**Kick-off: floor-mounted six-axis robot arm for heavy loads**

Our customers are car-body and machining plants. They run their cells in three shifts and repair their robots with their own fitters. They need an arm that spot welds, carries heavy parts and loads machines.

**Work**
- Payload 210 kg; reach 2,655 mm from the base axis to the wrist centre.
- The load's centre of mass may lie 350 mm ahead of the tool face and 150 mm off its axis.
- Stations stand all round, so the base must turn 180 degrees each way.
- Speeds: base and both arm joints at least 80 degrees/s, the first two wrist axes 100, the tool axis 170.
- Repeatability within 0.5 mm either way.

**Fits**
- Floor: eight M20 anchors, at (±280, ±236) and (±236, ±280) mm from the base axis.
- Tool: ISO 9409-1-125-6-M10.
- Existing cabinet: 400 V servo amplifiers, 40 A peak for each of three large axes and 16 A for each of three small ones, over two floor leads.
- At the arm's elbow, users need two 12 mm air lines at 6 bar and two 12-core tool sockets.

**Handling**
- At most 1,400 kg with its lifting fittings.
- A forklift with tines of 150 x 60 mm carries it. Folded, it stays under 1.8 m high.

**Conditions and repair**
- Coolant mist, grinding dust and weld spatter.
- If control fails at full speed, the three large axes must still stop mechanically. Whatever that damages must be renewable on site.
- A fitter changes any motor without taking the arm apart. The base drive can be opened with the floor anchors tight.

**Making**
We will build 3,000 a year. We are an iron and aluminium foundry with our own machining and sheet shops. We have no machine that finishes gear flanks after hardening, and our core boxes open in two halves only.

---

**What 210 kg does to each joint**

The payload weighs 2,060 N. The wrist centre must reach 2,655 mm, and I set the tool face 235 mm beyond it. The load's centre is then √(585² + 150²) = 604 mm from the wrist's bending axis, which asks 1,244 N m of J5, and of J4 when the wrist is bent square. J6 sees 2,060 x 0.15 = 309 N m.

The shoulder is the hard case. At full reach the wrist centre is 2,343 mm ahead of J2, so the payload alone asks about 6 kN m. I estimate that the arm's own weight adds nearly 5.

**Links that give the reach**

J2 stands 312 mm ahead of the base axis and 670 mm up. The lower arm is 1,075 mm long; the forearm runs 1,280 mm forward and lies 225 mm above J3. With the lower arm leaning 76 degrees forward, the reach is 312 + 1,075 sin 76° + √(1,280² + 225²) = 2,655 mm. Leaning 60 degrees back folds the arm for transport.

The lower arm is held from one side, because each reducer's own main bearings can carry the tilting moment. A forked arm would need a second bearing at each joint and bores in line across the gap.

**Eleven kilonewton metres, and a motor that holds six**

A 30 N m motor through 236:1 at 85% holds 6.0 kN m, little more than half of what J2 needs. A counterweight for the rest, 0.5 m behind J2, would weigh 5,000 / (9.81 x 0.5) = 1,020 kg and break the mass limit. I use springs in a can that swings on trunnions and pulls a 216 mm crank on the lower arm.

Three nested coils share the can. At full forward lean they are 308 mm long and push (750 - 308) x 32 + (770 - 308) x 20 + (660 - 308) x 17 = 29 kN. At a lever of 215 mm that gives 6.3 kN m. That leaves J2 under 5 kN m at full reach. The springs don't follow the load exactly, so in its worst pose, with the load's centre out at 647 mm, I estimate up to 5.9.

The price is hard-worked wire: about 810 MPa of corrected shear in the middle coil. So the springs are hot coiled from 51CrV4 at 1,500 MPa, shot peened and preset. Four jacking screws in the can's floor push the piston, so the pins go in and out unloaded.

**A base that turns a full circle and opens from above**

The harness needs the centre of J1, so its motor stands 170 mm aside and drives a 116-tooth gear on a hollow reducer. A fixed tube with an 80 mm bore leads the cables through. Twelve M16 screws hold the reducer to the base. Eighteen M12 hold the turret, reached through holes in its table. Both rings go in from above, so the anchors stay tight.

A fixed stop would spoil the full turn: a 26 mm tooth and a 36 mm dog at 285 mm radius cost 62 mm of arc, or 12 degrees. Here the dog pushes a block that slides 38 mm each way, and the stop comes 1.4 degrees past 180. In an overrun the block folds a mild steel tube: 90 kN over 58 mm takes 5.2 kJ, against an estimated 4.7 kJ in the arm. That is enough only if the motor no longer drives. The rod slides out sideways to renew the tube. J2 and J3 meet buffers 1 to 2 degrees past their ends.

**Wrist motors at the elbow**

Three 11.8 kg motors at the wrist would load J3 with 3 x 11.8 x 9.81 x 1.28 = 445 N m and sit in the spatter. Behind the elbow they stand almost over J3. Spur pairs, all on 90 mm centres, turn three shafts inside one another: tubes of 60 and 38 mm and a 20 mm bar.

The outer tube drives J4's reducer at the forearm's front. The middle one turns J5 through a mitre pair. The bar crosses the J5 pivot through mitre gears and two 48-tooth gears to reach J6. The cost is coupling: turning J4 disturbs J5 and J6, and J5 disturbs J6, so the controller must correct them.

The fork's far cheek runs on a full-complement roller bearing, about 137 mm from the J5 reducer's bearings. With J5 upright it takes up to 1,244 / 0.137 = 9 kN, and 24 kN at J4's 3,300 N m peak.

**Torque and speed, axis by axis**

J2 needs up to 5.9 kN m and its motor holds 6.0. J3 needs 5.15 and holds 30 x 221 x 0.85 = 5.6. J1 lifts nothing; its reducer's 9.8 kN m peak rating serves only to accelerate. The 12 N m wrist motors hold about 1,700 N m at J4, 1,800 at J5 and 1,070 at J6, but the reducers' ratings of 1,333, 1,333 and 706 N m govern. The amplifiers' 40 and 16 A match the motors' peak currents. At rated speeds no motor passes 3,700 rpm, and all are good for 4,000.

**Iron below, aluminium above**

At 3,000 a year, sand castings suit the hollow links. The base is cast iron with a 36 mm deck. The turret, lower arm and balancer can are ductile iron. From the elbow outward I use A356-T6, since mass there loads both J2 and J3. The forearm tube is 138 mm outside and 116 inside; the payload bends it to 2,060 x 1.49 m / 129,000 mm³ = 24 MPa at its rear end.

Patterns draw the drafted outsides, and cores from two-part boxes form the hollows. The turret needs several cores, the most awkward mould here. Feet, lugs and pads are thicker than the walls that feed them, so they need risers or chills.

The two small wrist covers are gravity die cast. Gears are 16MnCr5, hobbed or milled and then case hardened. Honing the spur flanks and lapping the mitres goes outside. Shafts are turned and ground from 42CrMo4. Brackets and the other covers are laser-cut sheet.

Motors with brakes and encoders, cycloidal reducers, bearings and seals are bought.

**Cables through three moving joints**

Two sockets at the back of the base take the floor leads. A loose turn of harness inside the base absorbs J1's twist and lets the connector panel come 350 mm out. The harness then loops round the shoulder, climbs a channel in the lower arm and arches into the elbow. There a panel carries the two tool sockets and two air couplings. Nothing electric goes into the wrist.

**Building and repairing it**

Assembly runs upward: base, J1 reducer, turret, J2, lower arm, balancer, elbow. The forearm is built upright on its wrist, and the shafts are lowered in, outermost first. The harness follows. Every motor draws out along its own shaft with its gear; J1's needs its sheet cover off first. The arm must be propped before a J2 or J3 motor comes off, and the tool before a wrist motor, since the brake goes with it. A prop alone won't hold J2: leaning fully forward without a load, the arm weighs in with nearly 5 kN m against the springs' 6.3, and flies up. So the balancer's four M12 jacking screws are first run up to the piston, to block the springs' pull, and come out again before J2 moves. They carry at most 29 / 4 = 7.3 kN each, and standing 210 mm free they buckle only at about 20 kN.

**Check against the brief**

- Reach: met, 2,655 mm.
- Payload and its offset: met by calculation, except at J2, where it isn't shown. J2 comes to 98% of its motor's steady torque in its worst pose, and a slightly heavier arm or springs a few per cent weak would use up the rest. Before release the parts must be weighed and the springs' tolerance reckoned in; if J2 falls short, it needs a higher reducer ratio, for which 90 degrees/s against the 80 asked leaves room. The wrist's own weight adds an estimated 40 N m to J5's 1,244, which leaves 4% to its rating. J2 and J3 can pass their reducers' 4.9 kN m life rating, and constant work in such poses shortens their life; by how much has still to be worked out from the customers' work cycles.
- Full turn: met, 180 degrees each way.
- Speeds: met, at 95, 90, 95, 120, 120 and 190 degrees/s.
- Repeatability: to be tested. J1's gear backlash alone gives 0.25 / 145 / 35.6 x 2,890 = 0.14 mm at the tool.
- Mass: met, 1,255 kg with four fork pockets.
- Forklift: met; the openings are 168 x 80 mm past the screw heads, but the tines must spread to about 918 mm centres.
- Folded height: met, about 1,580 mm.
- Anchors, tool flange, cabinet supply, air and tool sockets: met, with eight 24 mm holes at the places given, six M10 threads on a 125 mm circle, motor peaks of 40 and 16 A over two leads, two 12 mm hoses and two 12-pin sockets.
- Coolant, dust and spatter: seals and covers are provided; to be tested.
- Runaway stops: missed at J2, unproven at J3; at J1 too weak if the motor still drives, and otherwise to be tested. At J2 the payload alone brings 0.5 x 210 x (2.95 x 1.57)² = 2.3 kJ. Over a 20 mm buffer that is at least 113 kN on cast lugs, which can't be renewed by themselves. At J3 it brings 0.5 x 210 x (1.90 x 1.66)² = 1.0 kJ, or at least 35 kN over a 30 mm buffer, on the elbow's aluminium lugs. Before release, renewable stops that fold before the lugs crack must replace J2's buffers, and J3's too unless its lugs are shown to hold. Three things have to be worked out for them: the whole arm's energy with the motor still driving, the force that the lugs can bear, and the room to fold, since at J2 each 10 mm lets the arm run 2 degrees further. The model lacks these stops. At J1 the tube's folding force is only calculated, and so is the load on the base's iron lugs. If J1's motor still drives at 40 A, it gives 66 x 5.8 x 35.6 x 0.85 = 11.6 kN m and adds 11.6 x 58 / 285 = 2.4 kJ while the tube folds, and 4.7 + 2.4 = 7.1 kJ is more than the tube's 5.2. So before release J1 needs a stronger or longer tube, and lugs that are shown to bear it; the model lacks these too.
- Motor changes: met; J2's needs the jacking screws in first, as well as the prop.
- Opening J1 on its anchors: met; the arm above J1 is lifted off.
- Three-shift life: to be tested, above all whether the springs take a set or crack. The middle coil swings between about 450 and 810 MPa, and its fatigue life must be calculated first.
- 3,000 a year: not costed; it depends on outside honing and lapping.

design.py (build123d, millimetres) builds the pieces and their assembly, and ends with product, the parts list, where each made piece names the folder of its shop programs. Its other words: bodies: what moves as one, the first standing still; joins: how the copies of a body hold; joints: a tree, each at 0 in the pose drawn; stops: copies that meet at the end of a range; loops: pins that close a linkage; couples: gears, screws, belts and cables; followers: pushed along until they touch; springs: their two ends; order: each copy with the way it comes from, and how far; show: about six seconds of the product at work; stands: false if it is held, hung or bolted down; mounted: what a wall, door or bench holds; pushed: stays until it is moved on; yearly: how many are made in a year; spec: the ratings, loads, sizes and flows of such a product; drives: what moves each axis; tools: tool points with their payload; harnesses: wires and cables with their ends, holds and runs, cut to length. Part 1 of 4:

FILE: design.py
"""Six-axis robot arm for 210 kg at 2,655 mm reach, in its shipping pose. The arm points to -x; its cable side is -y."""
import math
from functools import cache
from typing import NamedTuple

from build123d import *


# ---- Axes and pose
SHOULDER = (-312, 670)  # x, z of J2
ARM_LENGTH, FOREARM_RISE, FOREARM_LENGTH, TOOL_FACE = 1075, 225, 1280, 235
ARM_LEAN, WRIST_ROLL, WRIST_TILT, J5_SWING = 60, 17, 41, 125
J3_RANGE = [ARM_LEAN - 68, ARM_LEAN + 158]
LOAD_CENTRE = 647  # from J5: the furthest that the wrist's rating lets 210 kg stand
EDGE, LEAD_IN = 0.5, 1  # broken edge, mouth of a seat
PILOT_PLAY, WIDE_PLAY, PRESS, JOURNAL = 0.05, 0.12, 0.04, 0.012  # on a diameter: play of a small and a large pilot, interference of a wheel and of a bearing ring
SLIP, SNUG, SLEEVE_PLAY, GROUND = 0.01, 0.006, 0.02, 0.06  # on a diameter: play of a standing bearing ring, interference of a thin ring, play of a bearing sleeve, and what is ground off bright bar
END_FLOAT, SHIM = 0.05, 0.5  # between the outer rings of a bearing pair; nominal shim behind each mitre gear, chosen for its mounting distance
SHEET, THIN_SHEET, PLATE, BEND = 3, 2, 6, 3  # thicknesses of brackets, covers and stays; least inside radius
DRAFT, POCKET_DRAFT = 1, 3  # of the faces that a pattern draws

# ---- Base (z levels)
BASE_HALF, BASE_TOP, BASE_BACK, BASE_CEILING, BASE_WALL, FOOT_TOP, BASE_DRAFT = 305, 200, 464, 148, 18, 75, 2
DECK, BOX_CEILING, BOX_FRONT = (156, 192), 172, 320  # the deck under the reducer, and the thinner roof of the connector box
BASE_PLAN = [(-298, 186, 12), (-186, 295, 12), (150, 295, 12), (275, 188, 30), (BASE_BACK - 20, 188)]
ANCHORS = [(sx * a, sy * b) for sx in (-1, 1) for sy in (-1, 1) for a, b in ((280, 236), (236, 280))]
EYEBOLT, SIDE_BOSS = (-274, 274), (355, 78)
TUBE_D, TUBE_BORE, TUBE_TOP, TUBE_SEAL_Z = 90, 80, 398, 370
PAN_Z, PAN_GAP, PAN_SCREWS = 12, 3, [(x, s * y) for x, y in ((-268, 120), (-20, 265), (330, 158)) for s in (-1, 1)]  # the sheet that keeps the harness off the floor
GALLERY_R, GALLERY, DRAIN_Z, DRAIN_WALL = 122, (22, 6), 174, 290  # the groove that gathers J1's old grease under the reducer, and the way out
# J1 stop: a dog under the turret pushes a block along a rod
# In an overrun the block folds up a mild steel tube, which is then renewed: 90 kN (140 at the first fold) over 58 mm takes 5.2 kJ; the arm brings 4.7 at most.
DOG_R, DOG_D, DOG_OUT, DOG_SEAT, LOCK_GROOVE = 285, 36, 21, 44, (9, 3)  # the last: width and depth of the grooves that set screws stand in
STOP_ROD_AT, STOP_ROD_D, STOP_TRAVEL, STOP_LUG, STOP_TOP = (280, 224), 32, 38, 60, 248
TROUGH_FOOT, TROUGH_WIDTH, LUG_GUSSET = 176, 68, (8, 44)  # the last: how far the gusset at each lug's open side reaches, at its top and at its toe
STOP_BLOCK, STOP_BLOCK_RISE, STOP_TOOTH = (50, 48, 70), 10, (26, 20)
CRUSH_TUBE, STOP_RING, RING_PROUD = (43, 48, 80), 8, 2  # bore, outside and length; width of the rings that centre it, of which the inner stands proud as the buffer
STOP_SPAN = STOP_BLOCK[1] / 2 + STOP_TRAVEL + RING_PROUD + CRUSH_TUBE[2]

# ---- Turret
SKIRT_Z, SKIRT_R, NECK_R, TABLE_Z, TABLE_TOP, TABLE_R = 272, 268, 218, 372, 398, 288
J1_PILOT, J1_CARRIER_TOP, J1_BEARING_Z, J1_MOTOR_Z = 400, 305, 350, 440
J1_MODULE, J1_TEETH, J1_GEAR_Z, J1_GEAR_FACE, J1_MOTOR_ANGLE = 2.5, (20, 116), 318, 25, 75
J1_GEAR_WEB = (5, 20)  # in the middle of the rim, so that it quenches flat
J1_SCREW_R, J1_SCREW_SEAT, J1_SCREW_STEP, J1_SCREW_ROWS, KEY_HOLE = 232, 290, 14, ((7, 4), (106, 4), (210, 10)), 20  # rows: first angle and count, wherever the table is open to a key
NECK_RIBS = (28, 127, 157, 203, 245, 259, 301, 351)
POCKET_X, POCKET_Y, POCKET_Z = (-43, 215), 353, 374
POCKET = (200, 100, 110, 10, 22)  # box tube: width, height, length, wall, corner
POCKET_SLOT = (84, 38)
RING_R, J2_FACE, J2_MOTOR_Y = 222, -88, -35
NEAR_CHEEK, FAR_CHEEK = (-350, -325), (-18, 10)
TRUNNION, BALANCER_Y, CRANK = (340, 660), -166, 216
FAR_CAP = 2 * BALANCER_Y + POCKET_Y
BUFFER_ANGLE, REAR_BUFFER_ANGLE, BUFFER_R, BUFFER_HIGH = 38, 32, 270, 20  # each 2 degrees past an end of J2

# ---- Lower arm (x along it, z toward its front)
HUB_R, ARM_WALL, ARM_PARTING, ARM_DRAFT = 160, 14, -220, 1.5
ARM_SIDE = [(0, 0, HUB_R), (400, -670, -600), (735, -570, -500), (ARM_LENGTH, 0, HUB_R)]  # circles that its outline wraps
ARM_FACE, HUB_FACE, HUB_FLOOR, HUB_BACK, HEAD_FLOOR = -300, -270, -250, -120, -240
ARM_PLAN = [(-200, HUB_FACE), (40, HUB_FACE, 400), (255, ARM_FACE, 300), (960, ARM_FACE, 300), (1275, -268), (1275, -142), (700, -142, 300), (560, HUB_BACK, 300), (-200, HUB_BACK)]
J2_OUTPUT, J3_OUTPUT, J2_CARRIER_D, J3_CARRIER_D = -216, -210, 256, 240
CLEVIS, EYE_WIDTH, STOP_FACE = (-262, -121), 46, -66
CHANNEL_Z, CHANNEL_WIDTH = 27, 92
CHANNEL = [(300, ARM_FACE - 10), (430, -246, 120), (700, -246, 200), (930, ARM_FACE - 10)]
ARM_BOSSES = [(446, 124), (690, 128), (922, 122), (446, -66), (690, -62), (922, -72)]
CLAMP_PADS = {364: (87,), 828: (87, 105)}  # place and rows of holes: beside the channel, for the clamps of the user's cables
COVER_X, COVER_SIZE = 548, (232, 146)

# ---- Balancer (along its axis from the trunnions)
CAN_FRONT, CAN_BACK, CAN_R, CAN_FLAT, FRONT_PLATE = -327, 225, 140, 140, 16
CAN_BORE, CAN_MOUTH, CAN_FLOOR, PLATE_PILOT = 244, (240, 32), 206, 4  # the mouth's diameter and length
PIN_D, BUSH_D, BUSH_LENGTH, BUSH_FLANGE, ROD_THREAD, EYE_R, EYE_NECK = 40, 44, 25, (53, 2), 24, 44, 84
THRUST_FACE, THRUST_R = CAN_FLAT + BUSH_FLANGE[1] + 0.3, 28  # the turret's machined faces at the two sides of the can
CRANK_BORE, CRANK_NOSE, CRANK_SCREW_SEAT = 48, (36, 127), -3  # in the clevis; diameter and reach of the pin's nose in its sleeve
ROD_GUIDE, GUIDE_D, GUIDE_FLANGE, WIPER = (-19, 88), 60, 16, (40, 50, 5)  # ends, diameter and flange of the guide in the front plate
PISTON_AT, PISTON_D, PISTON_THICK, PISTON_HUB, SPRING_SEAT = 52, 236, 14, (-12, 8), CAN_FRONT + PLATE_PILOT
# Together 69 N/mm and 15 to 29 kN. A full swing of J2 leaves twice the Sa of EN 13906-1 to solid.
# They are hot coiled from 51CrV4 bar, shot peened and preset. None is slender enough to buckle. At each end a rim centres the outer two, and a hub the inner.
SPRINGS = {"Outer spring": (22.5, 234, 8.25, 750, "right"), "Middle spring": (17.5, 179, 11, 770, "left"),
           "Inner spring": (14.5, 137, 13.75, 660, "right")}  # wire, outside, active coils, free length, hand
SPRING_GRADE = "51CrV4 EN 10089, 1500 MPa"
SPRING_RIM, SPRING_HUB = (187, 181, 8), 106  # outside, bore, height

# ---- Elbow (from J3)
ELBOW_FRONT, ELBOW_BACK, ELBOW_HALF, DRUM_R, J3_FACE, DISH_Y, J3_MOTOR_Y = -270, -150, 134, 190, -148, -38, -32
J3_PILOT, FOREARM_PILOT, MOTOR_CIRCLE = 284, 156, 90
PANEL_WALL, ROOM_SIDE = 28, (-112, -92)  # the cable room's front wall, and its side at the harness window and under it: they lead the forearm's moment to the drum
SPUR_MODULE, SPUR_FACE = 2, 16
# Spur flanks are honed, and mitres lapped in pairs, after hardening. A spur pair's backlash is also half as much again as the quench can take from it
SPUR_BACKLASH, BACKLASH = {J1_MODULE: 0.25, SPUR_MODULE: 0.2}, 0.16  # by module; of the splines and the shimmed mitres
WRIST_DRIVES = {"J4": (-52, 19, 71, 1040), "J5": (42, 24, 66, 1059), "J6": (138, 33, 57, 1078)}  # motor's angle
PINION_KEYWAYS = {"J1": 54, "J4": 44}  # where they end in the two blind bores
PANEL_AT, PANEL_SIZE, GUARD_AT, DRUM_EARS = (13, 2), (194, 136), (-216, 119), (15, -58)
MOTOR_GUARD_AT = (-176, 8)  # its lower screw
J3_STOP_R, J3_STOP_ANGLES, J3_STOP_TOP, J3_BUFFER, J3_BUFFER_Y = (201, 226), (5, 22), -110, (30, 30), -121  # the block on the lower arm, from its centre line; its buffers

# ---- Forearm and wrist (from the wrist centre toward the elbow)
FOREARM_ROOT, MOTOR_FACE = FOREARM_LENGTH + ELBOW_FRONT, FOREARM_LENGTH + ELBOW_BACK
FOREARM_FRONT, FOREARM_R, FOREARM_FLANGE, FOREARM_PADS, PAD_TOP = 353, 69, 18, (529, 693, 857), 79
J4_RING, J4_OUTPUT, J4_PILOT, J4_CARRIER_D = 299, 294, 196, 176
WRIST_FLANGE, WRIST_NECK_R, J5_OUTPUT, WRIST_BOSS = (277, 297), 59, 50, -64  # the flange's screws stand proud, not sunk
PIVOT_SEAL, PIVOT_SHOULDER = (60, 90, 8), (76, -39)  # in the wrist body's boss: the seal, and the bore and face of the bearing's shoulder
BOSS_RECESS, FORK_ASIDE = (108, 3), 2.5  # the recess in the fork's cheek that the boss ends in, and how far the fork is held aside to pass over the boss
FORK_RING, FORK_CHEEK, FORK_FRONT, GEAR_FLOOR, COVER_TOP = (54, 120), (-132, -63), 155, -96, -146
J5_PILOT, J6_PILOT, J6_OUTPUT, TOOL_D, TOOL_BORE, TOOL_CIRCLE = 180, 100, 217, 160, 80, 125  # tool face: ISO 9409-1-125-6-M10
CROSS_TEETH, CROSS_SPAN, CROSS_GEAR_Z, SLEEVE_D, J5_SLEEVE_D = 48, 96, 110, 62, 82
MITRE_WAY_X, MITRE_OUTLETS, SLEEVE_NOSE = -136, (-24, 24), (57, 42)  # grease passes round the J6 sleeve's nose to the front mitres, and on to the gear cover's plugs
NECK_NOSE_D, NECK_SLEEVE_D, NECK_FLANGE, CAST_GAP = 80, 82, 283.5, 4  # the neck sleeve's two seats and the face it is screwed to; room between cast faces that pass
MITRE_MODULE, SMALL_MITRE, LARGE_MITRE = 3, (17, 18, 29), (24, 29.5, 40)  # teeth, front and back from the apex
WHEEL_SEAT, WHEEL_SPAN = {"J5": 42, "J6": 31}, 24  # the first of a mitre wheel's two bearings, from the apex, and the step to the second
SLEEVE_FLANGE, WHEEL_THREAD = (50, 56), (25, 1.5)  # the flange of a mitre wheel's sleeve, and its lock nut
SHAFT_D, SHAFT_BORE = {"J4": 60, "J5": 38, "J6": 20}, {"J4": 44, "J5": 24}
SPLINES = {"J4": (1.5, 36), "J5": (1, 32), "J6": (1, 16), "wheel": (1, 20)}  # module, teeth
SPLINE_LENGTH, SPLINE_AT = 22, {"J4 shaft": 378, "J5 shaft": 160, "J6 shaft": 127, **{f"{axis} bevel wheel": z + 57 for axis, z in WHEEL_SEAT.items()}}
# The shafts' wheels carry their torque by the press fit; the tubes' walls take only a small key behind it.
KEY, CROSS_KEY = (5, 5, 12, 3), (8, 7, 20, 4)  # DIN 6885 A: width, height, length, depth in the shaft
KEYS = {"J4 shaft": (54, 1029, KEY), "J5 shaft": (34, 1063, KEY), "J6 shaft": (16, 1087, KEY), "Cross bevel": (25, 113.5, CROSS_KEY)}  # seat diameter, place, key
KEYWAY_RUN_OUT = (60, -4, -1)  # the groove in which the J4 wheel's keyway ends, short of seal and bearing
BEARINGS = {"6002": (15, 32, 9), "6005": (25, 47, 12), "6907": (35, 55, 10), "6805": (25, 37, 7), "6806": (30, 42, 7),
            "2912": (60, 85, 16), "6822": (110, 140, 16), "6909": (45, 68, 12), "6911": (55, 80, 13), "5008": (40, 68, 38)}

# ---- Harness
SLEEVE, STRAP_WIDTH, STRAP_HOLES = 40, 40, 88
LINER, LINER_SQUEEZE = (36, 44, 46), 0.4  # bore, outside and length of the rubber between harness and strap
STAY_WIDTH, STAY_TOP, STAY_TIE = 46, -36, 178  # the harness is tied to a stay on the base panel, and comes out with it
TIE_WIDTH, TIE_RISE, TIE_AT, POST_REACH = 30, 17, 36, 52  # plates that the harness is tied to
CONNECTORS = {"Power": ((-52, 0), 111, 46), "Signal": ((-112, 0), 84, 36)}  # heavy-duty sizes 24 B and 16 B: place on the panel, length of the insert, gland across flats


class Motor(NamedTuple):
    across: float
    flange: float
    length: float
    pilot: float
    circle: float
    screw: int
    shaft: float
    shaft_end: float
    key: float


MAIN, SMALL = Motor(174, 18, 232, 114.3, 200, 12, 32, 64, 10), Motor(130, 12, 180, 110, 145, 8, 24, 50, 8)
MOTOR_COLLAR, CAP_PLATE, CAP_HIGH, CAP_ACROSS = 7, 10, 44, 84
# size: pitch, head, socket, clearance hole, counterbore
SCREWS = {4: (0.7, 7, 3, 4.5, 8), 5: (0.8, 8.5, 4, 5.5, 9.5), 6: (1, 10, 5, 6.6, 11), 8: (1.25, 13, 6, 9, 14), 10: (1.5, 16, 8, 11, 17.5),
          12: (1.75, 18, 10, 13.5, 19), 16: (2, 24, 14, 17.5, 26), 20: (2.5, 30, 17, 22, 33), 24: (3, 36, 19, 26, 40)}
WASHERS = {8: (16, 1.6, 17.5), 12: (24, 2.5, 26)}  # hardened and captive, under heads that bear on aluminium: outside, thickness, counterbore
DOWEL_LENGTH = {10: 24, 8: 20}
DOWEL_PRESS, DIAMOND_UNDER, DIAMOND_LAND = 0.024, 0.1, 2  # a diamond pin: oversize of its shank, undersize of its head, width of the two lands
FLANGE_PIN_UNDER = 0.03  # the tool flange's pin fits closer, since it shares the torque with the screws
PLUG_THREAD, PLUG_SEAT = (16, 1.5), (22, 4)  # DIN 908: size and pitch; diameter and depth of the spot face
TAPER_PLUG = (-2, -10)  # DIN 906: its two ends, from the mouth of its hole


# ---- Frames
def polar(r, angle):
    return r * math.cos(math.radians(angle)), r * math.sin(math.radians(angle))


def circle_of(count, r, start=0, centre=(0, 0)):
    return [(centre[0] + u, centre[1] + v) for u, v in (polar(r, start + k * 360 / count) for k in range(count))]


def three_groups(count, r, step, start):
    return [polar(r, start + 120 * g + (k - (count - 1) / 2) * step) for g in range(3) for k in range(count)]


def corners(width, height, centre=(0, 0)):
    return [(centre[0] + a * width / 2, centre[1] + b * height / 2) for a, b in ((-1, -1), (1, -1), (1, 1), (-1, 1))]


def mirrored(half):
    return half + [(u, -v, *radius) for u, v, *radius in half[::-1]]


FACING = {"+x": Rot(0, 90, 0), "-x": Rot(0, -90, 0), "+y": Rot(-90, 0, 0), "-y": Rot(90, 0, 0), "+z": Rot(0, 0, 0), "-z": Rot(180, 0, 0)}


def on(side, level=0, point=(0, 0)):
    """A place whose z looks toward side, at that level; point gives the two other coordinates in the order x, y, z."""
    xyz = list(point)
    xyz.insert("xyz".index(side[1]), level)
    return Pos(*xyz) * FACING[side]


def spin(angle):
    return Rot(0, 0, angle)


def up(z):
    return Pos(0, 0, z)


def spot(frame, *xyz):
    return [round(v, 4) for v in (frame * Pos(*xyz)).position]


def way(frame, *xyz):
    return [round(v, 7) for v in ((frame * Pos(*xyz)).position - frame.position).normalized()]


FLOOR = Location()
J2_AXIS = on("-y", 0, SHOULDER)
ARM = Pos(SHOULDER[0], 0, SHOULDER[1]) * Rot(0, ARM_LEAN - 90, 0)
ELBOW = Pos((ARM * Pos(ARM_LENGTH, 0, 0)).position)
FOREARM = ELBOW * Pos(-FOREARM_LENGTH, 0, FOREARM_RISE)
WRIST = FOREARM * Rot(-WRIST_ROLL, 0, 0)
HAND = WRIST * Rot(0, -WRIST_TILT, 0)
J4_AXIS, NECK_AXIS, J5_AXIS, J6_AXIS = FOREARM * on("+x"), WRIST * on("+x"), WRIST * on("+y"), HAND * on("-x")
CROSS_AXES = [HAND * on("-y", 0, (x, 0)) for x in (0, -CROSS_SPAN)]
WHEEL_AXES = {"J5": J5_AXIS, "J6": J6_AXIS * up(CROSS_SPAN)}  # from the apex of each mitre wheel
CRANK_PIN, PIVOT = (ARM * Pos(0, BALANCER_Y, -CRANK)).position, Vector(TRUNNION[0], BALANCER_Y, TRUNNION[1])
EYE_AT = -(PIVOT - CRANK_PIN).length
BALANCER = Pos(PIVOT) * Rot(0, 90 - math.degrees(math.atan2(PIVOT.Z - CRANK_PIN.Z, PIVOT.X - CRANK_PIN.X)), 0)
TRUNNION_PINS = [on("-y", -POCKET_Y, TRUNNION), on("+y", FAR_CAP, TRUNNION)]
SLING_BOSSES = [on("+z", CAN_BACK - 6, polar(120, 180 + angle)) for angle in (-48, 48)]
ARM_BACK_BOSSES = [on("+y", y + 3, (x, z + step)) for x, y, z in ((340, HUB_BACK, 88), (800, -142, 50)) for step in (0, 44)]
STOP_ROD = on("+y", 0, STOP_ROD_AT)
STOP_ENDS = [STOP_ROD * up(-STOP_SPAN), STOP_ROD * on("-z", STOP_SPAN)]
STOP_LOCKS = [on("+z", STOP_TOP, (STOP_ROD_AT[0], s * (STOP_SPAN + STOP_LUG / 2))) for s in (-1, 1)]  # set screws on the rod
DOG = Pos(-DOG_R, 0, SKIRT_Z)
DOG_LUG_R, DOG_LOCK_Z = 32, 26
DOG_LOCK = DOG * on("-x", -DOG_LUG_R, (0, DOG_LOCK_Z))
J1_SCREWS = [polar(J1_SCREW_R, first + k * J1_SCREW_STEP) for first, count in J1_SCREW_ROWS for k in range(count)]
DRAIN = on("+y", DRAIN_WALL, (0, DRAIN_Z))
BUFFER_LUG = Pos(SHOULDER[0], -100, SHOULDER[1]) * Rot(0, -BUFFER_ANGLE, 0) * Pos(-BUFFER_R, 0, -BUFFER_HIGH)
REAR_LUG = Pos(SHOULDER[0], -86, SHOULDER[1]) * Rot(0, -REAR_BUFFER_ANGLE, 0) * Pos(BUFFER_R + 6, 0, -BUFFER_HIGH)
BUFFER, REAR_BUFFER = (lug * Rot(DRAFT, 0, 0) for lug in (BUFFER_LUG, REAR_LUG))
# The lower arm's block meets the elbow's buffers 1 degree past the folded end of J3, and 2 degrees past the other.
FOLD_ANGLE, STRETCH_ANGLE = (270 - ARM_LEAN + end + past + flank for end, past, flank in zip(J3_RANGE, (-1, 2), J3_STOP_ANGLES))
FOLD_BUFFER = Rot(0, -FOLD_ANGLE, 0) * on("+z", -J3_BUFFER[1], (213, J3_BUFFER_Y)) * Rot(DRAFT, 0, 0)
STRETCH_BUFFER = Rot(0, -STRETCH_ANGLE, 0) * on("-z", J3_BUFFER[1], (208, J3_BUFFER_Y))
J1_MOTOR_AT = polar(J1_MODULE * sum(J1_TEETH) / 2, J1_MOTOR_ANGLE)
WRIST_MOTOR_AT = {axis: circle_of(1, MOTOR_CIRCLE, drive[0], (0, FOREARM_RISE))[0] for axis, drive in WRIST_DRIVES.items()}
# A motor's z runs along its shaft, and its sockets look toward its x.
MOTORS = {"J1": on("-z", J1_MOTOR_Z, J1_MOTOR_AT), "J2": on("-y", J2_MOTOR_Y, SHOULDER) * spin(-90), "J3": ELBOW * on("-y", J3_MOTOR_Y),
          **{axis: ELBOW * on("-x", ELBOW_BACK, WRIST_MOTOR_AT[axis]) * spin(turn) for axis, turn in (("J4", 90), ("J5", 90), ("J6", 180))}}
TURRET_BRACKET = Pos(-118, NEAR_CHEEK[0], 494)
ELBOW_BRACKET = ELBOW * Pos(-232, -ELBOW_HALF, 277) * Rot(0, -52, 0)
STRAPS = [TURRET_BRACKET * on("+y") * spin(90), ARM * on("-y", ARM_FACE, (312, CHANNEL_Z)) * spin(90),
          ARM * on("-y", ARM_FACE, (892, 18)) * spin(72), ELBOW_BRACKET * on("-z", 0, (0, -106))]
TIE_PLATES = [("Turret-1", on("+y", FAR_CHEEK[1], (110, 530))), ("Turret-1", on("+y", FAR_CHEEK[1], (-100, 480)) * spin(180)),
              ("Turret-1", on("+z", TABLE_TOP, (-40, -130)) * spin(-90)), ("Elbow housing-1", ELBOW * on("+y", DISH_Y, (-TIE_AT, -146))),
              ("Elbow housing-1", ELBOW * on("+y", DISH_Y, (146, -TIE_AT)) * spin(-90))]  # x runs along the bundle
TIE_POST, CABLE_STAY = spin(135) * Pos(-72, 0, TABLE_TOP + 10), ELBOW * on("+y", DISH_Y, (135, 92)) * spin(-90)


def meshed(mate, mate_teeth, frame, teeth, touch):
    """The place of a gear on frame's z axis, turned so that its teeth fall into those of mate at the pitch point touch."""
    def at_touch(place):
        p = (place.inverse() * Pos(touch)).position
        return math.degrees(math.atan2(p.Y, p.X)), Vector(way(place, -p.Y, p.X, 0))
    (a, along_a), (b, along_b) = at_touch(mate), at_touch(frame)
    return frame * spin(b - (180 + math.copysign(1, along_a.dot(along_b)) * a * mate_teeth) / teeth)


def spur_mate(mate, mate_teeth, frame, teeth):
    return meshed(mate, mate_teeth, frame, teeth, (mate.position + frame.position) / 2)


def mitre_mate(mate, frame, mitre):
    return meshed(mate, mitre[0], frame, mitre[0], (mate * up(10)).position + (frame * up(10)).position - frame.position)


SHAFTS = {"J4": J4_AXIS, "J5": NECK_AXIS, "J6": NECK_AXIS}
ROTORS = {"J1": spur_mate(FLOOR, J1_TEETH[1], MOTORS["J1"], J1_TEETH[0]), "J2": MOTORS["J2"], "J3": MOTORS["J3"],
          **{axis: spur_mate(SHAFTS[axis], wheel, MOTORS[axis], pinion) for axis, (_, pinion, wheel, _) in WRIST_DRIVES.items()}}
J5_INPUT = mitre_mate(NECK_AXIS, J5_AXIS, LARGE_MITRE)
CROSS = [mitre_mate(NECK_AXIS, CROSS_AXES[0], SMALL_MITRE)]
CROSS.append(spur_mate(CROSS[0], CROSS_TEETH, CROSS_AXES[1], CROSS_TEETH))
J6_INPUT = mitre_mate(CROSS[1], WHEEL_AXES["J6"], SMALL_MITRE)


def pinion_teeth(axis):
    """Where a pinion's teeth begin and end, from its motor's flange: 1 wider than the wheel at each side."""
    near, face = (J1_MOTOR_Z - J1_GEAR_Z - J1_GEAR_FACE, J1_GEAR_FACE) if axis == "J1" else (MOTOR_FACE - WRIST_DRIVES[axis][3] - SPUR_FACE, SPUR_FACE)
    return near - 1, near + face + 1


def key_place(piece):
    d, z, key = KEYS[piece]
    return Pos(d / 2 - key[3], 0, z)


# ---- Where each copy stands
WASHER_THICK, INPUT_SEAT = 3, 76
BASE_PANEL, TOOL_PANEL = on("+x", BASE_BACK, (0, 104)) * spin(90), ELBOW * on("-x", ELBOW_FRONT, PANEL_AT) * spin(-90)
BATTERY_AT, BASE_AIR = (78, 0), [(-4, 20), (-4, -20)]
EARTH_STUDS = {"earth": on("-z", BOX_CEILING, (396, -90)), "arm earth": ARM * on("-y", CHANNEL[1][1], (600, CHANNEL_Z + 33))}  # the second under the cable cover
TOOL_SOCKETS, TOOL_AIR = [(28, 24), (28, -24)], [(-56, 22), (-42, -24)]
AIR_PORTS = [BASE_PANEL * Pos(*p) for p in BASE_AIR] + [TOOL_PANEL * Pos(*p) for p in TOOL_AIR]
BEARING_SEATS = {  # size: (place, what carries the inner ring, what carries the outer ring)
    "6822": [(up(J1_CARRIER_TOP - 16), "J1 reducer input-1", "J1 reducer carrier-1"), (up(J1_BEARING_Z), "J1 reducer input-1", "Turret-1")],
    "6911": [(J4_AXIS * up(1007), "J4 shaft-1", "Forearm-1")],
    "6907": [(J4_AXIS * up(1046), "J5 shaft-1", "J4 wheel-1")],
    "6002": [(J4_AXIS * up(1097), "J6 shaft-1", "Elbow housing-1")],
    "6909": [(NECK_AXIS * up(z), "J5 bevel pinion-1", "Neck sleeve-1") for z in (54, 150)],
    "6806": [(NECK_AXIS * up(31), "J6 bevel pinion-1", "J5 bevel pinion-1")],
    "6805": [(NECK_AXIS * up(120), "J6 bevel pinion-1", "J5 bevel pinion-1")],
    "6005": [(axis * up(z), f"Cross bevel-{k}", f"Cross sleeve-{k}") for k, axis in enumerate(CROSS_AXES, 1) for z in (42, 90)]
            + [(frame * up(WHEEL_SEAT[axis] + z), f"{axis} bevel wheel-1", f"{axis} sleeve-1") for axis, frame in WHEEL_AXES.items() for z in (0, WHEEL_SPAN)],
    "2912": [(WRIST * on("+y", PIVOT_SHOULDER[1] - BEARINGS["2912"][2]), "Cross sleeve-1", "Wrist body-1")],  # the outer ring's rib lies toward the shoulder
    "5008": [(BALANCER * on("+y", -BEARINGS["5008"][2] / 2, (0, EYE_AT)), "Crank pin-1", "Rod eye-1")],
}
# One ring is pressed, the inner unless listed here, and the other slides. Both rings of the 6805 and 6806 turn under their load: these are C3, and go into the warmed J5 pinion.
TIGHT_RINGS = {"2912": ("outer",), "5008": ("inner", "outer"), "6805": ("inner", "outer"), "6806": ("inner", "outer")}
# Three seals shut the elbow's gear room round and between the shafts, one the J4 reducer's room, and one the J5 pivot; the forearm stays dry
SHAFT_SEALS = {"Forearm seal": ((60, 75, 8), "Forearm-1", [J4_AXIS * up(998), J4_AXIS * up(422)]), "J5 shaft seal": ((38, 50, 7), "J4 shaft-1", [J4_AXIS * up(1038)]),
               "J6 shaft seal": ((20, 26, 4), "J5 shaft-1", [NECK_AXIS * up(1070.5)]), "Pivot seal": (PIVOT_SEAL, "Wrist body-1", [WRIST * on("+y", WRIST_BOSS)])}
SHIMS = {(25, 35): [(frame * up(42), f"Cross bevel-{k}") for k, frame in enumerate(CROSS_AXES, 1)] + [(frame * up(WHEEL_SEAT[axis]), f"{axis} bevel wheel-1") for axis, frame in WHEEL_AXES.items()],
         (30, 35): [(NECK_AXIS * up(31), "J6 bevel pinion-1")], (45, 55): [(NECK_AXIS * up(54), "J5 bevel pinion-1")]}  # bore and outside: the bearing's face, and the gear
O_RINGS = {  # mean diameter: the copies and faces that carry their grooves
    128: [(f"Main motor-{k}", FLOOR) for k in (1, 2, 3)] + [("J6 reducer case-1", on("-z", FORK_FRONT)), ("J4 reducer carrier-1", on("-z", J4_OUTPUT))],
    118: [(f"Wrist motor-{k}", FLOOR) for k in (1, 2, 3)],
    146: [("J5 reducer carrier-1", on("-z", J5_OUTPUT))], 180: [("J5 reducer case-1", up(130))], 202: [("J4 reducer case-1", up(FOREARM_FRONT))],
    168: [("J3 reducer carrier-1", up(-J3_OUTPUT))], 196: [("J2 reducer carrier-1", up(-J2_OUTPUT))],
    304: [("J2 reducer case-1", on("-z", -J2_FACE)), ("J3 reducer case-1", on("-z", -J3_FACE))],
    420: [("J1 reducer case-1", up(SKIRT_Z))], **{d: [("J1 reducer carrier-1", on("-z", BASE_TOP))] for d in (210, 322)},
}
CORD, GROOVE = 3, (4, 2.4)
PILOT_RINGS = {TUBE_D + CORD: ("J1 reducer carrier-1", on("-z", BASE_TOP - 5)), FOREARM_PILOT + CORD: ("Elbow housing-1", on("-x", ELBOW_FRONT + 2, (0, FOREARM_RISE)))}  # squeezed radially
# The gear cover and the pivot's cross sleeve are bedded in anaerobic flange sealant, the nipples in thread sealant
# Each grease room has two ports at least; one is unscrewed while the other is fed. J1 is fed from above and drains through its reducer and the base. The balancer's three pivots have a nipple each.
DRUM_PORTS = [Rot(0, -angle, 0) * on("+x", DRUM_R + 1, (-82, 0)) for angle in (-10, -85)]
NOSE_PORTS = [spin(angle) * on("+x", 116, (0, 382)) for angle in (90, 0)]
EYE_PORT, MITRE_PORT, PIN_PORT = Rot(0, -50, 0) * up(EYE_R + 8), on("-z", -59), up(5)


class Nipple(NamedTuple):
    host: str
    at: Location
    way: tuple = (5, 50)  # diameter and depth of the hole behind it


NIPPLES = [Nipple("Lower arm-1", ARM * on("-y", HUB_FLOOR - 6, (62, 8))), Nipple("Elbow housing-1", ELBOW * on("+z", 357.5, (-205, -60))),
           Nipple("Elbow housing-1", ELBOW * on("+y", ELBOW_HALF, (-205, 185))), Nipple("J5 cover-1", HAND * on("+y", 158), ()),
           Nipple("Turret-1", on("+z", TABLE_TOP, (-60, 120))), Nipple("Turret-1", on("+z", TABLE_TOP, (160, 56))), Nipple("Turret-1", on("+y", J2_MOTOR_Y, (SHOULDER[0], SHOULDER[1] + 105))),
           Nipple("Lower arm-1", ARM * on("-y", HEAD_FLOOR + 6, (ARM_LENGTH, 0))),
           *[Nipple("Elbow housing-1", ELBOW * port, (5, 36)) for port in DRUM_PORTS], *[Nipple("Forearm-1", J4_AXIS * port, (5, 34)) for port in NOSE_PORTS],
           Nipple("Wrist body-1", WRIST * MITRE_PORT, (5, 20)), Nipple("Wrist fork-1", HAND * on("+y", 109, (MITRE_WAY_X, 0)), (6.8, 80)), Nipple("J6 reducer case-1", J6_AXIS * on("+y", 97, (0, 182)), ()),
           Nipple("Rod eye-1", BALANCER * up(EYE_AT) * EYE_PORT, (5, 22)), *[Nipple(f"Trunnion pin-{k}", pin * PIN_PORT, ()) for k, pin in enumerate(TRUNNION_PINS, 1)]]
EYE_LOCK = on("+y", EYE_WIDTH / 2, (0, EYE_NECK - 18))  # a set screw keeps the rod from turning out of its eye
PLUGS = {"Grease plug": [("Gear cover-1", HAND * on("-y", COVER_TOP, p)) for p in ((0, 33), (0, -33), (-118, 0))],
         "Drain plug": [("Base-1", DRAIN), ("Wrist body-1", WRIST * Rot(0, -64, 0) * Pos(0, -6, 56.5))]}
SET_SCREW = 10  # its length
AT = {
    "Base": [FLOOR], "Turret": [FLOOR], "Guard tube": [FLOOR], "Centre gear": [up(J1_GEAR_Z)], "Tube seal": [up(TUBE_SEAL_Z)],
    "J1 reducer case": [FLOOR], "J1 reducer carrier": [FLOOR], "J1 reducer input": [FLOOR],
    "Eyebolt": [on("+z", FOOT_TOP, EYEBOLT) * spin(-40)],
    "Base panel": [BASE_PANEL], **{f"{kind} {part}": [BASE_PANEL * Pos(*at)] for kind, (at, _, _) in CONNECTORS.items() for part in ("socket", "hood")},
    "Stop rod": [STOP_ROD], "Stop block": [Pos(STOP_ROD.position)], "Stop dog": [DOG], "Crush tube": STOP_ENDS,
    "Stop ring": [lug * up(z) for z in (CRUSH_TUBE[2] + RING_PROUD - STOP_RING, 0) for lug in STOP_ENDS],
    "Battery box": [BASE_PANEL * Pos(*BATTERY_AT)], "Panel stay": [BASE_PANEL], "Base pan": [on("-z", PAN_Z)],
    "Fork pocket": [Pos(x, s * (POCKET_Y + POCKET[0] / 2), POCKET_Z) * spin(90 - 90 * s) for s in (-1, 1) for x in POCKET_X],
    "Motor cover": [Pos(0, FAR_CHEEK[1], 505)], "Motor cover lid": [Pos(0, FAR_CHEEK[1], 770)],
    "Turret bracket": [TURRET_BRACKET], "Rear bracket": [Pos(236, NEAR_CHEEK[0], 482)], "Buffer": [BUFFER, REAR_BUFFER],
    "J2 reducer case": [J2_AXIS], "J2 reducer carrier": [ARM * on("-y")], "J2 reducer input": [ROTORS["J2"]],
    "Lower arm": [ARM], "Cable cover": [ARM * on("-y", ARM_FACE, (COVER_X, CHANNEL_Z))], "Strap": STRAPS,
    "Strap liner": [strap * on("+y", -LINER[2] / 2, (0, LINER[1] / 2)) for strap in STRAPS],
    "Balancer can": [BALANCER], "Balancer plate": [BALANCER * up(CAN_FRONT)], "Balancer cover": [BALANCER * up(CAN_BACK)],
    "Piston": [BALANCER * up(PISTON_AT)], "Balancer rod": [BALANCER * up(PISTON_AT + PISTON_HUB[0])], "Rod eye": [BALANCER * up(EYE_AT)],
    "Piston nut": [BALANCER * up(PISTON_AT + PISTON_HUB[1])], **{name: [BALANCER * up(SPRING_SEAT)] for name in SPRINGS},
    "Rod guide": [BALANCER * up(CAN_FRONT)], "Wiper": [BALANCER * up(CAN_FRONT + ROD_GUIDE[0])],
    "Bush": [BALANCER * up(CAN_FRONT + ROD_GUIDE[0] + WIPER[2]), BALANCER * on("-z", CAN_FRONT + ROD_GUIDE[1])],
    "Trunnion bush": [BALANCER * on("+y", -CAN_FLAT), BALANCER * on("-y", CAN_FLAT)],
    "Set screw": [BALANCER * up(EYE_AT) * EYE_LOCK * up(-1), *[lock * up(STOP_ROD_AT[1] + STOP_ROD_D / 2 - LOCK_GROOVE[1] + SET_SCREW - STOP_TOP) for lock in STOP_LOCKS],
                  DOG_LOCK * up(DOG_D / 2 - LOCK_GROOVE[1] + SET_SCREW - DOG_LUG_R)],
    "Trunnion pin": TRUNNION_PINS, **{piece: [ARM * on("-y", CLEVIS[0], (0, -CRANK))] for piece in ("Crank pin", "Crank sleeve")},
    "Elbow buffer": [ELBOW * FOLD_BUFFER, ELBOW * STRETCH_BUFFER],
    "J3 reducer case": [ELBOW * on("-y")], "J3 reducer carrier": [ARM * on("-y", 0, (ARM_LENGTH, 0))], "J3 reducer input": [ROTORS["J3"]],
    "Elbow housing": [ELBOW], "Elbow bracket": [ELBOW_BRACKET], "Elbow guard": [ELBOW * on("-y", -ELBOW_HALF, GUARD_AT)],
    "Motor guard": [ELBOW * Pos(MOTOR_GUARD_AT[0], ELBOW_HALF, MOTOR_GUARD_AT[1])], "Tool panel": [TOOL_PANEL], "Tool socket": [TOOL_PANEL * Pos(*p) for p in TOOL_SOCKETS],
    "Air coupling": AIR_PORTS, "Bulkhead nut": [port * on("-z") for port in AIR_PORTS],
    "Tie plate": [place for _, place in TIE_PLATES], "Tie post": [TIE_POST], "Cable stay": [CABLE_STAY],
    "Earth stud": list(EARTH_STUDS.values()), "Grommet": [up(BASE_CEILING - 6), on("-z", TUBE_TOP)],
    **{f"{size} {part}": [table[axis] for axis in axes] for size, axes in (("Main", ("J1", "J2", "J3")), ("Wrist", WRIST_DRIVES))
       for part, table in (("motor", MOTORS), ("encoder", MOTORS), ("rotor", ROTORS))},
    **{f"{axis} pinion": [ROTORS[axis]] for axis in ("J1", *WRIST_DRIVES)},
    **{f"{axis} shaft": [SHAFTS[axis]] for axis in WRIST_DRIVES},
    **{f"{axis} wheel": [SHAFTS[axis] * up(drive[3])] for axis, drive in WRIST_DRIVES.items()},
    "Key": [frame * key_place(f"{axis} shaft") for axis, frame in SHAFTS.items()], "Cross key": [frame * key_place("Cross bevel") for frame in CROSS],
    "End washer": [ROTORS[axis] * up(pinion_teeth(axis)[1]) for axis in ("J5", "J6")] + [frame * up(CROSS_GEAR_Z + SPUR_FACE) for frame in CROSS],
    **{piece: places for piece, (_, _, places) in SHAFT_SEALS.items()}, **{f"Shim {bore}": [face * up(-SHIM) for face, _ in gears] for (bore, _), gears in SHIMS.items()},
    **{f"{axis} sleeve": [frame] for axis, frame in WHEEL_AXES.items()},
    **{piece: [frame * up(WHEEL_SEAT[axis] + BEARINGS["6005"][2] + z) for axis, frame in WHEEL_AXES.items()] for piece, z in (("Wheel spacer", 0), ("Wheel nut", WHEEL_SPAN))},
    "Forearm": [J4_AXIS], "J4 reducer case": [J4_AXIS], "J4 reducer carrier": [NECK_AXIS], "J4 reducer input": [J4_AXIS],
    "Wrist body": [WRIST], "Neck sleeve": [NECK_AXIS], "J5 bevel pinion": [NECK_AXIS], "J6 bevel pinion": [NECK_AXIS], "Lock nut": [NECK_AXIS * up(162)],
    "J5 bevel wheel": [J5_INPUT], "J5 reducer case": [HAND * on("+y")], "J5 reducer carrier": [J5_AXIS], "J5 reducer input": [J5_INPUT],
    "Wrist fork": [HAND], "J5 cover": [HAND * on("+y")], "Gear cover": [HAND * on("-y", FORK_CHEEK[0])],
    "Thrust washer": [NECK_AXIS * up(1075.5)], "Neck spacer": [NECK_AXIS], "Cross spacer": CROSS_AXES,
    "Cross sleeve": CROSS_AXES, "Cross bevel": CROSS, "Cross gear": [frame * up(CROSS_GEAR_Z) for frame in CROSS],
    "J6 bevel wheel": [J6_INPUT], "J6 reducer case": [J6_AXIS], "J6 reducer carrier": [J6_AXIS], "J6 reducer input": [J6_INPUT],
    "Tool flange": [J6_AXIS * up(J6_OUTPUT)], "Flange dowel": [J6_AXIS * on("-z", J6_OUTPUT + DOWEL_LENGTH[10] - 10, (-TOOL_CIRCLE / 2, 0))],
    "Grease nipple": [nipple.at for nipple in NIPPLES], **{piece: [place for _, place in plugs] for piece, plugs in PLUGS.items()},
    **{f"Bearing {size} {ring}": [seat[0] for seat in seats] for size, seats in BEARING_SEATS.items() for ring in ("inner", "outer")},
}


def place_of(copy):
    piece, _, number = copy.rpartition("-")
    return AT[piece][int(number) - 1]


AT.update({f"O ring {d}": [place_of(copy) * face * up(CORD / 2 - GROOVE[1]) for copy, face in faces] for d, faces in O_RINGS.items()})
AT.update({f"O ring {d}": [place_of(copy) * middle] for d, (copy, middle) in PILOT_RINGS.items()})

# A dowel clocks each joint of the frame: the place on the joint face, the size, what it is pressed into, and what slides onto it
# The joint's pilot centres it, so these are diamond pins, relieved along the place's x, which lies on a radius of the pilot.
DOWELS = {
    "J1 case": (on("-z", SKIRT_Z, (230, 0)), 10, "Turret-1", "J1 reducer case-1"),
    "J1 carrier": (on("+z", BASE_TOP, (145, 0)), 10, "Base-1", "J1 reducer carrier-1"),
    "J2 case": (J2_AXIS * spin(82.5) * on("+z", -J2_FACE, (203, 0)), 10, "Turret-1", "J2 reducer case-1"),
    "J2 hub": (ARM * Rot(0, -155, 0) * on("+y", J2_OUTPUT, (115, 0)), 10, "Lower arm-1", "J2 reducer carrier-1"),
    "J3 case": (ELBOW * on("-y", J3_FACE, (173, 0)), 10, "Elbow housing-1", "J3 reducer case-1"),
    "J3 hub": (ARM * Pos(ARM_LENGTH, 0, 0) * Rot(0, -20, 0) * on("+y", J3_OUTPUT, (98, 0)), 10, "Lower arm-1", "J3 reducer carrier-1"),
    "forearm": (J4_AXIS * on("-z", FOREARM_ROOT, (-119, 0)), 10, "Elbow housing-1", "Forearm-1"),
    "J4 case": (J4_AXIS * on("-z", FOREARM_FRONT, (-109, 0)), 8, "Forearm-1", "J4 reducer case-1"),
    "J4 output": (WRIST * on("-x", J4_OUTPUT, (0, 77)), 8, "J4 reducer carrier-1", "Wrist body-1"),
    "J5 carrier": (WRIST * on("+y", J5_OUTPUT, (-62, 0)), 8, "Wrist body-1", "J5 reducer carrier-1"),
    "J5 case": (HAND * on("+y", FORK_RING[1], (-101, 0)), 8, "Wrist fork-1", "J5 reducer case-1"),
    "J6 case": (J6_AXIS * spin(45) * on("+z", FORK_FRONT, (85, 0)), 8, "Wrist fork-1", "J6 reducer case-1"),
}
DOWEL_COPIES = {}
for joint, (face, size, _, _) in DOWELS.items():
    piece = "Dowel" if size == 10 else "Wrist dowel"
    AT.setdefault(piece, []).append(face * up(size - DOWEL_LENGTH[size]))
    DOWEL_COPIES[joint] = f"{piece}-{len(AT[piece])}"


# ---- Bored seats of the castings
class Seat(NamedTuple):
    side: str
    level: float
    centre: tuple
    d: float
    depth: float
    lead_in: float = LEAD_IN


SEATS = {
    "Base": {"carrier pilot": Seat("+z", BASE_TOP, (0, 0), 200, 7), "tube bore": Seat("-z", BASE_CEILING, (0, 0), TUBE_D + 2, BASE_TOP - 6 - BASE_CEILING)},
    "Turret": {"J1 pilot": Seat("-z", SKIRT_Z, (0, 0), J1_PILOT, 31), "bearing seat": Seat("-z", J1_BEARING_Z, (0, 0), 140 + SLIP, 16),
               "seal seat": Seat("-z", TUBE_SEAL_Z, (0, 0), 110, 12), "J1 motor pilot": Seat("+z", J1_MOTOR_Z, J1_MOTOR_AT, MAIN.pilot, 10),
               "J2 pilot": Seat("-y", J2_FACE, SHOULDER, 280, 6), "J2 motor pilot": Seat("+y", J2_MOTOR_Y, SHOULDER, MAIN.pilot, 10),
               "near trunnion": Seat("-y", -POCKET_Y, TRUNNION, PIN_D, 49), "far trunnion": Seat("+y", FAR_CAP, TRUNNION, PIN_D, 49),
               "dog seat": Seat("-z", SKIRT_Z, (-DOG_R, 0), DOG_D, DOG_SEAT)},
    "Lower arm": {"J2 pilot": Seat("+y", J2_OUTPUT + 6, (0, 0), J2_CARRIER_D, 6), "J3 pilot": Seat("+y", J3_OUTPUT + 7, (ARM_LENGTH, 0), J3_CARRIER_D, 7)},
    "Elbow housing": {"J3 pilot": Seat("-y", J3_FACE, (0, 0), J3_PILOT, 34), "J3 motor pilot": Seat("+y", J3_MOTOR_Y, (0, 0), MAIN.pilot, 10),
                      "seal recess": Seat("-x", ELBOW_FRONT, (0, FOREARM_RISE), FOREARM_PILOT + 2 * GROOVE[1], GROOVE[0]),
                      "forearm pilot": Seat("-x", ELBOW_FRONT + GROOVE[0], (0, FOREARM_RISE), FOREARM_PILOT, 11, 0), "bearing seat": Seat("-x", -183, (0, FOREARM_RISE), 32 + SLIP, 9),
                      "bearing relief": Seat("-x", -174, (0, FOREARM_RISE), 25, 3, 0),
                      **{f"{axis} motor pilot": Seat("+x", ELBOW_BACK, centre, SMALL.pilot, 7) for axis, centre in WRIST_MOTOR_AT.items()}},
    "Wrist body": {"J4 pilot": Seat("+x", WRIST_FLANGE[1], (0, 0), J4_CARRIER_D, 3, EDGE), "sleeve recess": Seat("+x", J4_OUTPUT, (0, 0), 113, J4_OUTPUT - NECK_FLANGE, EDGE),
                   "sleeve seat": Seat("+x", NECK_FLANGE, (0, 0), NECK_SLEEVE_D, 44, EDGE), "nose seat": Seat("+x", 92, (0, 0), NECK_NOSE_D, 47, 0),
                   "J5 pilot": Seat("+y", J5_OUTPUT, (0, 0), J5_SLEEVE_D, 26),
                   "seal seat": Seat("-y", WRIST_BOSS, (0, 0), *PIVOT_SEAL[1:]),
                   "bearing seat": Seat("-y", WRIST_BOSS + PIVOT_SEAL[2], (0, 0), BEARINGS["2912"][1] - 3 * JOURNAL, PIVOT_SHOULDER[1] - WRIST_BOSS - PIVOT_SEAL[2])},
    "Wrist fork": {"J5 pilot": Seat("+y", FORK_RING[1], (0, 0), J5_PILOT, 67), "J6 pilot": Seat("-x", -FORK_FRONT, (0, 0), J6_PILOT, 9),
                   "J6 sleeve seat": Seat("-x", 9 - FORK_FRONT, (0, 0), SLEEVE_D, 33), "boss recess": Seat("+y", FORK_CHEEK[1], (0, 0), *BOSS_RECESS, 0),
                   "pivot sleeve seat": Seat("-y", GEAR_FLOOR, (0, 0), SLEEVE_D, 34), "front sleeve seat": Seat("-y", GEAR_FLOOR, (-CROSS_SPAN, 0), SLEEVE_D, 60)},
    "Balancer can": {"near bush seat": Seat("-y", -CAN_FLAT, (0, 0), BUSH_D, 24), "far bush seat": Seat("+y", CAN_FLAT, (0, 0), BUSH_D, 24)},
    "Rod eye": {"bearing seat": Seat("+y", BEARINGS["5008"][2] / 2, (0, 0), 68 - 2 * JOURNAL, BEARINGS["5008"][2]), "shoulder": Seat("-y", -EYE_WIDTH / 2, (0, 0), 62, 5, 0)},
}


# ---- Screwed joints. The screws are of class 12.9, and go in with threadlocker, as does the neck's lock nut
CLINCH = {4: (5.4, 7.9, 2), 6: (8.7, 11, 4)}  # shank, body and height of the nuts that are pressed into sheet


class Hole(NamedTuple):
    at: Location  # its mouth, z out of the metal
    d: float
    depth: float
    thread: float = 0  # tapped so deep; d is then the thread's size
    reamed: bool = False
    fine: float = 0  # the pitch, if not the coarse one
    blind: bool = False  # it ends in the drill's point

    @property
    def pitch(self):
        return self.fine or SCREWS[self.d][0]


def tapped(at, size, thread):
    return Hole(at, size, thread + 2 * SCREWS[size][0], thread)


class Bolts(NamedTuple):
    heads: list  # where the heads bear
    size: int
    length: int
    through: dict  # copy: thickness, from the head down
    into: str
    sunk: float = 0
    painted: bool = False
    clinched: bool = False  # into a clinch nut behind the sheet
    washer: bool = False

    @property
    def piece(self):
        return f"{'painted ' * self.painted}{'washer ' * self.washer}screw".capitalize() + f" M{self.size}x{self.length}"

    @property
    def reach(self):
        return self.length - (WASHERS[self.size][1] if self.washer else 0)


def pattern(frame, side, level, points):
    return [frame * on(side, level, p) for p in points]


def on_top(copy, level, points):
    return pattern(place_of(copy), "+z", level, points)


def motor_copy(axis, part):
    k = int(axis[1]) - 1
    return f"{('Main', 'Wrist')[k // 3]} {part}-{k % 3 + 1}"


MOTOR_SIZE = {axis: SMALL if axis in WRIST_DRIVES else MAIN for axis in MOTORS}
STRAP_FEET, CENTRE = circle_of(2, STRAP_HOLES / 2), [(0, 0)]
COVER_SCREWS = [(x, s * z) for x, z in ((36, 47), (-52, 56), (-142, 44)) for s in (-1, 1)]
BOLTS = {
    "centre gear": Bolts(on_top("Centre gear-1", J1_GEAR_WEB[1], circle_of(6, 74)), 8, 25, {"Centre gear-1": J1_GEAR_WEB[1] - J1_GEAR_WEB[0]}, "J1 reducer input-1"),
    "J1 case": Bolts(pattern(FLOOR, "+z", J1_SCREW_SEAT, J1_SCREWS), 12, 40, {"Turret-1": J1_SCREW_SEAT - SKIRT_Z}, "J1 reducer case-1", 15, True),

    "J1 carrier": Bolts(pattern(FLOOR, "+z", J1_CARRIER_TOP - 17, circle_of(12, 145, 15)), 16, 120, {"J1 reducer carrier-1": J1_CARRIER_TOP - 17 - BASE_TOP}, "Base-1", 17),
    "base pan": Bolts(on_top("Base pan-1", THIN_SHEET, PAN_SCREWS), 6, 12, {"Base pan-1": THIN_SHEET}, "Base-1"),
    "panel stay": Bolts(on_top("Base panel-1", SHEET, circle_of(2, 12, 0, (0, STAY_TOP - 21))), 6, 12, {"Base panel-1": SHEET}, "Panel stay-1", clinched=True),
    "guard tube": Bolts(pattern(FLOOR, "-z", BASE_CEILING - 6, circle_of(4, 55, 45)), 6, 16, {"Guard tube-1": 6}, "Base-1"),
    "J2 case": Bolts(pattern(J2_AXIS, "+z", 12 - J2_FACE, circle_of(24, 203)), 12, 30, {"J2 reducer case-1": 12}, "Turret-1", 12, True),
    "J2 hub": Bolts(pattern(ARM, "-y", HUB_FLOOR + 12, three_groups(11, 115, 10.4, 95)), 12, 40, {"Lower arm-1": 22}, "J2 reducer carrier-1", 12, True),
    "J3 case": Bolts(pattern(ELBOW, "-y", J3_FACE - 10, circle_of(20, 173, 9)), 12, 30, {"J3 reducer case-1": 10}, "Elbow housing-1", 14, True),
    "J3 hub": Bolts(pattern(ARM * Pos(ARM_LENGTH, 0, 0), "-y", HEAD_FLOOR + 10, three_groups(7, 98, 13, 80)), 12, 40, {"Lower arm-1": 20}, "J3 reducer carrier-1", 10, True),
    **{f"{axis} motor": Bolts(pattern(MOTORS[axis], "-z", -m.flange, circle_of(4, m.circle / 2, 45)), m.screw, 40 if m is MAIN else 25, {motor_copy(axis, "motor"): m.flange},
                              "Turret-1" if axis in ("J1", "J2") else "Elbow housing-1") for axis, m in MOTOR_SIZE.items()},
    **{f"{axis} pinion": Bolts(on_top(f"{axis} pinion-1", pinion_teeth(axis)[1], CENTRE), 8, length, {f"{axis} pinion-1": pinion_teeth(axis)[1] - MOTOR_SIZE[axis].shaft_end}, motor_copy(axis, "rotor"))
       for axis, length in (("J1", 75), ("J4", 60))},
    **{f"{axis} input": Bolts(on_top(f"{axis} reducer input-1", INPUT_SEAT, CENTRE), 8, 25, {f"{axis} reducer input-1": INPUT_SEAT - MAIN.shaft_end}, motor_copy(axis, "rotor")) for axis in ("J2", "J3")},
    **{f"{axis} pinion": Bolts(on_top(f"End washer-{k}", WASHER_THICK, CENTRE), 8, length, {f"End washer-{k}": pinion_teeth(axis)[1] + WASHER_THICK - SMALL.shaft_end}, motor_copy(axis, "rotor"))
       for k, (axis, length) in enumerate((("J5", 45), ("J6", 25)), 1)},
    "balancer plate": Bolts(pattern(BALANCER, "-z", CAN_FRONT - FRONT_PLATE, circle_of(4, 130, 35) + circle_of(4, 130, 55)), 10, 35, {"Balancer plate-1": FRONT_PLATE}, "Balancer can-1", 0, True),
    "rod guide": Bolts(pattern(BALANCER, "-z", CAN_FRONT - FRONT_PLATE, circle_of(4, 44, 45)), 8, 30, {"Balancer plate-1": FRONT_PLATE + PLATE_PILOT}, "Rod guide-1", 0, True),
    "balancer cover": Bolts(on_top("Balancer cover-1", SHEET, circle_of(4, 63, 45)), 6, 12, {"Balancer cover-1": SHEET}, "Balancer can-1", 0, True),
    **{pin: Bolts(on_top(pin, 5, circle_of(4, r, 45)), 6, 16, {pin: 5}, into, 7)
       for pin, r, into in (("Trunnion pin-1", 29, "Turret-1"), ("Trunnion pin-2", 29, "Turret-1"), ("Crank pin-1", 31, "Lower arm-1"))},
    # It clamps the eye bearing's split inner ring between the pin's shoulder and the sleeve, which floats in the far cheek.
    "crank sleeve": Bolts(on_top("Crank pin-1", CRANK_SCREW_SEAT, CENTRE), 12, 140, {"Crank pin-1": CRANK_SCREW_SEAT + CRANK_NOSE[1] + 1}, "Crank sleeve-1", 15, washer=True),
    "forearm": Bolts(pattern(J4_AXIS, "-z", FOREARM_ROOT - FOREARM_FLANGE, circle_of(12, 119, 15)), 12, 45, {"Forearm-1": FOREARM_FLANGE}, "Elbow housing-1", washer=True),
    "J4 case": Bolts(pattern(J4_AXIS, "-z", J4_RING + 9, circle_of(12, 109, 15)), 8, 60, {"J4 reducer case-1": 45}, "Forearm-1", 9),
    "J4 output": Bolts(pattern(WRIST, "-x", WRIST_FLANGE[0], three_groups(6, 77, 12.5, 30)), 8, 35, {"Wrist body-1": 17}, "J4 reducer carrier-1", 0, True, washer=True),
    "neck sleeve": Bolts(on_top("Neck sleeve-1", NECK_FLANGE + 4.5, circle_of(6, 49)), 5, 16, {"Neck sleeve-1": 4.5}, "Wrist body-1", 5.5),
    **{f"{axis} sleeve": Bolts(on_top(f"{axis} sleeve-1", SLEEVE_FLANGE[1], circle_of(4, r, start)), 5, 16, {f"{axis} sleeve-1": 6}, into)
       for axis, r, start, into in (("J5", 47, 45, "Wrist body-1"), ("J6", 37, 22.5, "Wrist fork-1"))},
    "J5 carrier": Bolts(pattern(WRIST, "+y", J5_OUTPUT + 60, [polar(62, 42.5 + 25 * k) for k in range(12)]), 10, 80, {"J5 reducer carrier-1": 60}, "Wrist body-1", 24),
    "J5 case": Bolts(pattern(HAND, "+y", FORK_RING[1] + 17, circle_of(12, 101, 15)), 8, 40, {"J5 cover-1": 7, "J5 reducer case-1": 10}, "Wrist fork-1", 10, True, washer=True),
    **{f"cross sleeve {k}": Bolts(on_top(f"Cross sleeve-{k}", 6 - GEAR_FLOOR, circle_of(4, 37, 45)), 5, 16, {f"Cross sleeve-{k}": 6}, "Wrist fork-1") for k in (1, 2)},
    **{f"cross gear {k}": Bolts(on_top(f"End washer-{k + 2}", WASHER_THICK, CENTRE), 8, 35, {f"End washer-{k + 2}": WASHER_THICK + 1}, f"Cross bevel-{k}") for k in (1, 2)},
    "gear cover": Bolts(on_top("Gear cover-1", 7, COVER_SCREWS), 5, 16, {"Gear cover-1": 7}, "Wrist fork-1", 7, True),
    "J6 case": Bolts(pattern(J6_AXIS, "+z", FORK_FRONT + 10, circle_of(8, 106, 22.5)), 8, 25, {"J6 reducer case-1": 10}, "Wrist fork-1", 5),
    "tool flange": Bolts(on_top("Tool flange-1", 7, [polar(TOOL_CIRCLE / 2, a) for a in (60, 120, 240, 300)]), 10, 20, {"Tool flange-1": 7}, "J6 reducer carrier-1", 11),
    **{f"pocket {k}": Bolts(pattern(place_of(f"Fork pocket-{k}"), "+y", POCKET[3] - POCKET[0] / 2, [(-26, 4), (0, 4), (26, 4)]), 12, 25, {f"Fork pocket-{k}": POCKET[3]}, "Turret-1") for k in (1, 2, 3, 4)},
    "cable cover": Bolts(on_top("Cable cover-1", SHEET, corners(194, 118)), 8, 12, {"Cable cover-1": SHEET}, "Lower arm-1"),
    **{f"strap {k}": Bolts(on_top(f"Strap-{k}", SHEET, STRAP_FEET), 6, 12, {f"Strap-{k}": SHEET}, into, clinched="bracket" in into)
       for k, into in enumerate(("Turret bracket-1", "Lower arm-1", "Lower arm-1", "Elbow bracket-1"), 1)},
    "turret bracket": Bolts(pattern(TURRET_BRACKET, "-y", -SHEET, [(76, 4), (76, -40)]), 8, 12, {"Turret bracket-1": SHEET}, "Turret-1", 0, True),
    **{f"tie plate {k}": Bolts(on_top(f"Tie plate-{k}", SHEET, CENTRE), 6, 12, {f"Tie plate-{k}": SHEET}, into) for k, (into, _) in enumerate(TIE_PLATES, 1)},
    "tie post": Bolts(on_top("Tie post-1", SHEET, CENTRE), 8, 16, {"Tie post-1": SHEET}, "Turret-1"),
    "cable stay": Bolts(on_top("Cable stay-1", PLATE, [(0, 0), (20, 0)]), 6, 16, {"Cable stay-1": PLATE}, "Elbow housing-1"),
    "rear bracket": Bolts(pattern(place_of("Rear bracket-1"), "-y", -PLATE, [(12, -24), (12, -42)]), 6, 16, {"Rear bracket-1": PLATE}, "Turret-1", 0, True),
    "elbow bracket": Bolts(pattern(ELBOW_BRACKET, "-y", -SHEET, [(8, -38), (36, -18)]), 6, 12, {"Elbow bracket-1": SHEET}, "Elbow housing-1"),
    "elbow guard": Bolts(on_top("Elbow guard-1", SHEET, STRAP_FEET), 6, 12, {"Elbow guard-1": SHEET}, "Elbow housing-1"),
    "motor guard": Bolts(pattern(place_of("Motor guard-1"), "+y", THIN_SHEET, [(0, 0), (0, 50)]), 6, 12, {"Motor guard-1": THIN_SHEET}, "Elbow housing-1", 0, True),
    "motor cover": Bolts(pattern(place_of("Motor cover-1"), "+y", THIN_SHEET, [(x, z) for x in (-68, 278) for z in (70, 235)]), 6, 12, {"Motor cover-1": THIN_SHEET}, "Turret-1", 0, True),
    "base panel": Bolts(on_top("Base panel-1", SHEET, corners(336, 168) + [(0, 84), (0, -84)]), 6, 12, {"Base panel-1": SHEET}, "Base-1"),
    **{f"{kind} hood-1": Bolts(on_top(f"{kind} hood-1", 26, circle_of(2, length / 2 + 10, 90)), 5, 16, {f"{kind} hood-1": 10}, f"{kind} socket-1") for kind, (_, length, _) in CONNECTORS.items()},
    "tool panel": Bolts(on_top("Tool panel-1", SHEET, corners(178, 118)), 5, 10, {"Tool panel-1": SHEET}, "Elbow housing-1"),
